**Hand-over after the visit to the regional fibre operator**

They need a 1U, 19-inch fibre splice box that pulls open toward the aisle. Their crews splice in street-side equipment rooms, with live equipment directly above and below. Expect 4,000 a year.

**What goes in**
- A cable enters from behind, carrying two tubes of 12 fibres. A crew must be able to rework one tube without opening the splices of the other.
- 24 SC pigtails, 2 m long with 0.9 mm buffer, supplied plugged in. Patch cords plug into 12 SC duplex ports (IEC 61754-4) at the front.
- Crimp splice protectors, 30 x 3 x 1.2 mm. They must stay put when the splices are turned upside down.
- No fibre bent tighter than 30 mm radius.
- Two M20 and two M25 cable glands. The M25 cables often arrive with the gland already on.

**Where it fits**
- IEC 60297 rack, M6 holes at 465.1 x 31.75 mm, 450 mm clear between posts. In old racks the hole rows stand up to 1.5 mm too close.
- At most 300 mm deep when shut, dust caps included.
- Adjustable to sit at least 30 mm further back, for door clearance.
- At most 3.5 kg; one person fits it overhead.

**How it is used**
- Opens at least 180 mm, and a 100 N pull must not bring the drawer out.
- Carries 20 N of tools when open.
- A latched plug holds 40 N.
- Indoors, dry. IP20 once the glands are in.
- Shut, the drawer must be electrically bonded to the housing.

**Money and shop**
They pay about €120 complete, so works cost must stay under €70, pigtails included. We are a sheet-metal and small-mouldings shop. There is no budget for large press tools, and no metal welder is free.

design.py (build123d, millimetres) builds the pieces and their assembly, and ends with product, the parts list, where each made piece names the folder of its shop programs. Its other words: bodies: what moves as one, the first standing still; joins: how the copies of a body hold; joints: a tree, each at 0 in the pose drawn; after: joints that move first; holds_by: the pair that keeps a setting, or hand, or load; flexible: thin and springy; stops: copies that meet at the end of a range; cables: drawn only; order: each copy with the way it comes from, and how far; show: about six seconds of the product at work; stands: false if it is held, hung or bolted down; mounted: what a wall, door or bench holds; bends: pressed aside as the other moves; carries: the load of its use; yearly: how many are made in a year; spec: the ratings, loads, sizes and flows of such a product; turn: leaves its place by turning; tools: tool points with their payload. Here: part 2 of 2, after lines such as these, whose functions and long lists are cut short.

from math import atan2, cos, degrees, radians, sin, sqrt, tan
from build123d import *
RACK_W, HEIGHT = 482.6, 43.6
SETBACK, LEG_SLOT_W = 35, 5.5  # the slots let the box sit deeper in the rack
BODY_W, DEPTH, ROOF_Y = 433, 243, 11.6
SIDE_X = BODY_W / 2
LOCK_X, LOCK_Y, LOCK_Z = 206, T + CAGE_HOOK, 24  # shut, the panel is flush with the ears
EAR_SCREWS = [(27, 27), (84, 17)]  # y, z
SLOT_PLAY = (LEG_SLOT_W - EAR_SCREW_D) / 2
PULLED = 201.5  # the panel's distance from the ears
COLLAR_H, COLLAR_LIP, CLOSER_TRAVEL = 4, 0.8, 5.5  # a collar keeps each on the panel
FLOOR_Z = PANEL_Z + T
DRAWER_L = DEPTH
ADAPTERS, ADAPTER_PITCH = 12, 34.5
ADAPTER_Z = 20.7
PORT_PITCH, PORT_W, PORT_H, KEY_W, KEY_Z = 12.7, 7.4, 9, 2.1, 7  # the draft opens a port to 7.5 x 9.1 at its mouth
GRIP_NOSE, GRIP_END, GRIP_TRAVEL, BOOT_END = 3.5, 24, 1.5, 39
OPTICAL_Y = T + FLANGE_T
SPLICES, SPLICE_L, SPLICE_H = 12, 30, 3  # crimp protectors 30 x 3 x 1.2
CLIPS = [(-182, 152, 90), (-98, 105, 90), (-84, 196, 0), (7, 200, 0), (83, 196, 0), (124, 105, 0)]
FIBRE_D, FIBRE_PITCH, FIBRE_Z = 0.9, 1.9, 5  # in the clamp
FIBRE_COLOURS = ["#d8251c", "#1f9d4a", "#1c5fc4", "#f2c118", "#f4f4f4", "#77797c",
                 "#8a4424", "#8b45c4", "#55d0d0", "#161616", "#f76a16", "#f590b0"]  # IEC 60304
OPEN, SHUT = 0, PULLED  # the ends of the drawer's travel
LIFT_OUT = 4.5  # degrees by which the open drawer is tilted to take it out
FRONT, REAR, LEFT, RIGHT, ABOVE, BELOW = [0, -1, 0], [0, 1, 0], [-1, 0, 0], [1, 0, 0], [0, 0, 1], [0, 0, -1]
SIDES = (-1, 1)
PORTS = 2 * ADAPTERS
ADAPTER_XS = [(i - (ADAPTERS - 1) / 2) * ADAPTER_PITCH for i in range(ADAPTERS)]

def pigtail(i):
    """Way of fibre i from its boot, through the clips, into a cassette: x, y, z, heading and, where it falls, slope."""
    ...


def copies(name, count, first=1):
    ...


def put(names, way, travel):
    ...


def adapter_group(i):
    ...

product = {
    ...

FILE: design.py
    "bodies": {
        "ears": ["Left ear-1", "Right ear-1"],
        "housing": ["Housing-1", *copies("Clinch nut", 8), *copies("Ear screw", 4), *copies("Cage nut", 2)],
        "drawer": ["Drawer-1", "Front panel-1", "Stud-1", "Cassette cover-1", "Knurled nut-1", *copies("Fibre clip", len(CLIPS)),
                   *copies("Latch insert", 2 * PORTS), *copies("Panel screw", 5), *copies("Panel nut", 5), *copies("Splice comb", 4),
                   *copies("Plug grip", PORTS - 1, 2),
                   *[c for name in ("Cassette", "Screw collar", "Fibre clamp") for c in copies(name, 2)],
                   *[c for name in ("Adapter half", "Split sleeve", "Adapter screw", "Dust cap", "Pigtail plug") for c in copies(name, PORTS)]],
        **{f"screw {n}": [f"Closing screw-{n}"] for n in (1, 2)},
        "grip": ["Plug grip-1"],
    },

    "joins": [
        *[[name, "Drawer-1", "press"] for name in ["Stud-1", *copies("Panel nut", 5)]],  # self-clinching
        *[[nut, "Housing-1", "press"] for nut in copies("Clinch nut", 8)],  # self-clinching
        *[[nut, "Housing-1", "snap"] for nut in copies("Cage nut", 2)],
        *[[name, "Drawer-1", "glue"] for name in copies("Fibre clip", len(CLIPS))],  # by their own adhesive pads
        *[[name, "Front panel-1", "press"] for name in copies("Screw collar", 2)],  # self-clinching
        *[[f"Splice comb-{n}", f"Cassette-{(n + 1) // 2}", "snap"] for n in range(1, 5)],
        *[[f"Fibre clamp-{n}", f"Cassette-{n}", "press"] for n in (1, 2)],
        *[[f"Adapter half-{n}", f"Adapter half-{n + 1}", "weld"] for n in range(1, PORTS, 2)],  # ultrasonic
        *[[f"Dust cap-{n}", f"Adapter half-{n + n % 2}", "press"] for n in range(1, PORTS + 1)],
        *[[f"Pigtail plug-{n}", f"Latch insert-{n}", "snap"] for n in range(1, PORTS + 1)],
    ],
    "joints": [{"name": "setback", "type": "slide", "on": "ears", "moves": "housing", "at": [SIDE_X, *EAR_SCREWS[0]], "axis": REAR,
                "range": [-SLOT_PLAY, SETBACK + SLOT_PLAY], "holds_by": ["Ear screw-1", "Left ear-1"]},
               {"name": "slide", "type": "slide", "on": "housing", "moves": "drawer", "at": [0, ROOF_Y, FLOOR_Z], "axis": REAR,
                "range": [OPEN, SHUT]},  # friction keeps the open drawer where it is left, and the closing screws keep it shut
               *[{"name": f"close {n}", "type": "screw", "on": "drawer", "moves": f"screw {n}", "at": [s * LOCK_X, -PULLED, LOCK_Z],
                  "axis": REAR, "pitch": 1, "range": [0, 360 * CLOSER_TRAVEL], "after": {"slide": SHUT}} for n, s in enumerate(SIDES, 1)],
               {"name": "release", "type": "slide", "on": "drawer", "moves": "grip", "axis": REAR, "range": [0, GRIP_TRAVEL],
                "at": [ADAPTER_XS[0], OPTICAL_Y - PULLED, ADAPTER_Z + PORT_PITCH / 2]}],
    "bends": [["Latch insert-1", "Plug grip-1"]],
    "stops": [*[{"joint": "setback", "at": at, "between": ["Ear screw-1", "Left ear-1"]} for at in (-SLOT_PLAY, SETBACK + SLOT_PLAY)],
              {"joint": "slide", "at": OPEN, "between": ["Drawer-1", "Housing-1"]},
              {"joint": "slide", "at": SHUT, "between": ["Front panel-1", "Cage nut-1"]}],
    "cables": [{"d": FIBRE_D, "finish": FIBRE_COLOURS[i % SPLICES] + " plastic", "through": pigtail(i)} for i in range(PORTS)],
    "order": [
        *[adapter_group(i) for i in range(ADAPTERS)],
        {"group": "panel", "steps": [
            {"put": ["Front panel-1"]}, *[put([f"@adapter {i + 1}"], REAR, 25) for i in range(ADAPTERS)],
            put(copies("Screw collar", 2) + copies("Closing screw", 2), FRONT, 10),
            put(copies("Adapter screw", PORTS), FRONT, 20), *[put(copies("Dust cap", PORTS)[row::2], FRONT, 10) for row in (0, 1)]]},
        {"group": "tray", "steps": [
            {"put": ["Drawer-1"]}, put(["Stud-1"], BELOW, 45), put(copies("Panel nut", 2), REAR, 10),
            put(copies("Panel nut", 3, 3), ABOVE, 10), put(copies("Fibre clip", len(CLIPS)), ABOVE, 45),
            put(["@panel"], FRONT, 30), put(copies("Panel screw", 2), FRONT, 15), put(copies("Panel screw", 3, 3), BELOW, 15),
            put(copies("Pigtail plug", PORTS) + copies("Plug grip", PORTS), REAR, 20),
            *[put(names, ABOVE, 45) for n in (1, 2) for names in ([f"Cassette-{n}"], copies("Splice comb", 2, 2 * n - 1), [f"Fibre clamp-{n}"])],
            put(["Cassette cover-1"], ABOVE, 25), put(["Knurled nut-1"], ABOVE, 25)]},
        {"put": ["Housing-1"]},
        put(copies("Clinch nut", 4), RIGHT, 15), put(copies("Clinch nut", 4, 5), LEFT, 15), put(copies("Cage nut", 2), REAR, 8),
        put(["Left ear-1"], LEFT, 20), put(copies("Ear screw", 2), LEFT, 20),
        put(["Right ear-1"], RIGHT, 20), put(copies("Ear screw", 2, 3), RIGHT, 20),
        {"put": ["@tray"], "turn": {"at": [0, DRAWER_L - PULLED, FLOOR_Z], "axis": LEFT, "angle": LIFT_OUT},
         "path": [[0, -70, 0]]},  # it goes in and comes out at the front, tilted
    ],
    "show": [{"move": {"slide": SHUT}, "seconds": 2},
             *[{"move": {"close 1": angle, "close 2": angle}, "seconds": 1} for angle in (360 * CLOSER_TRAVEL, 0)],
             {"move": {"slide": OPEN}, "seconds": 2}],
    "stands": False,
    "mounted": ["Left ear-1", "Right ear-1"],
    "carries": [{"on": ["Drawer-1"], "newtons": 20}],  # a cable's end and small tools on the open drawer
    "spec": {
        "size": [RACK_W, None, HEIGHT], "grams": 3000,
        "ip": 20,
        "mates": [["Left ear-1", "rack 19 1U"]],  # the ports take SC plugs, IEC 61754-4
        "loads": [{"joint": "slide", "newtons": 100},  # a hand's pull against the stop
                  {"on": "Front panel-1", "newtons": 40, "way": FRONT, "at": [0, -PULLED, ADAPTER_Z]}],  # what an SC coupling must hold
        "swap": {"pull": FRONT, "grip": "Front panel-1", "tools": True, "undo": copies("Closing screw", 2)},
    },
}
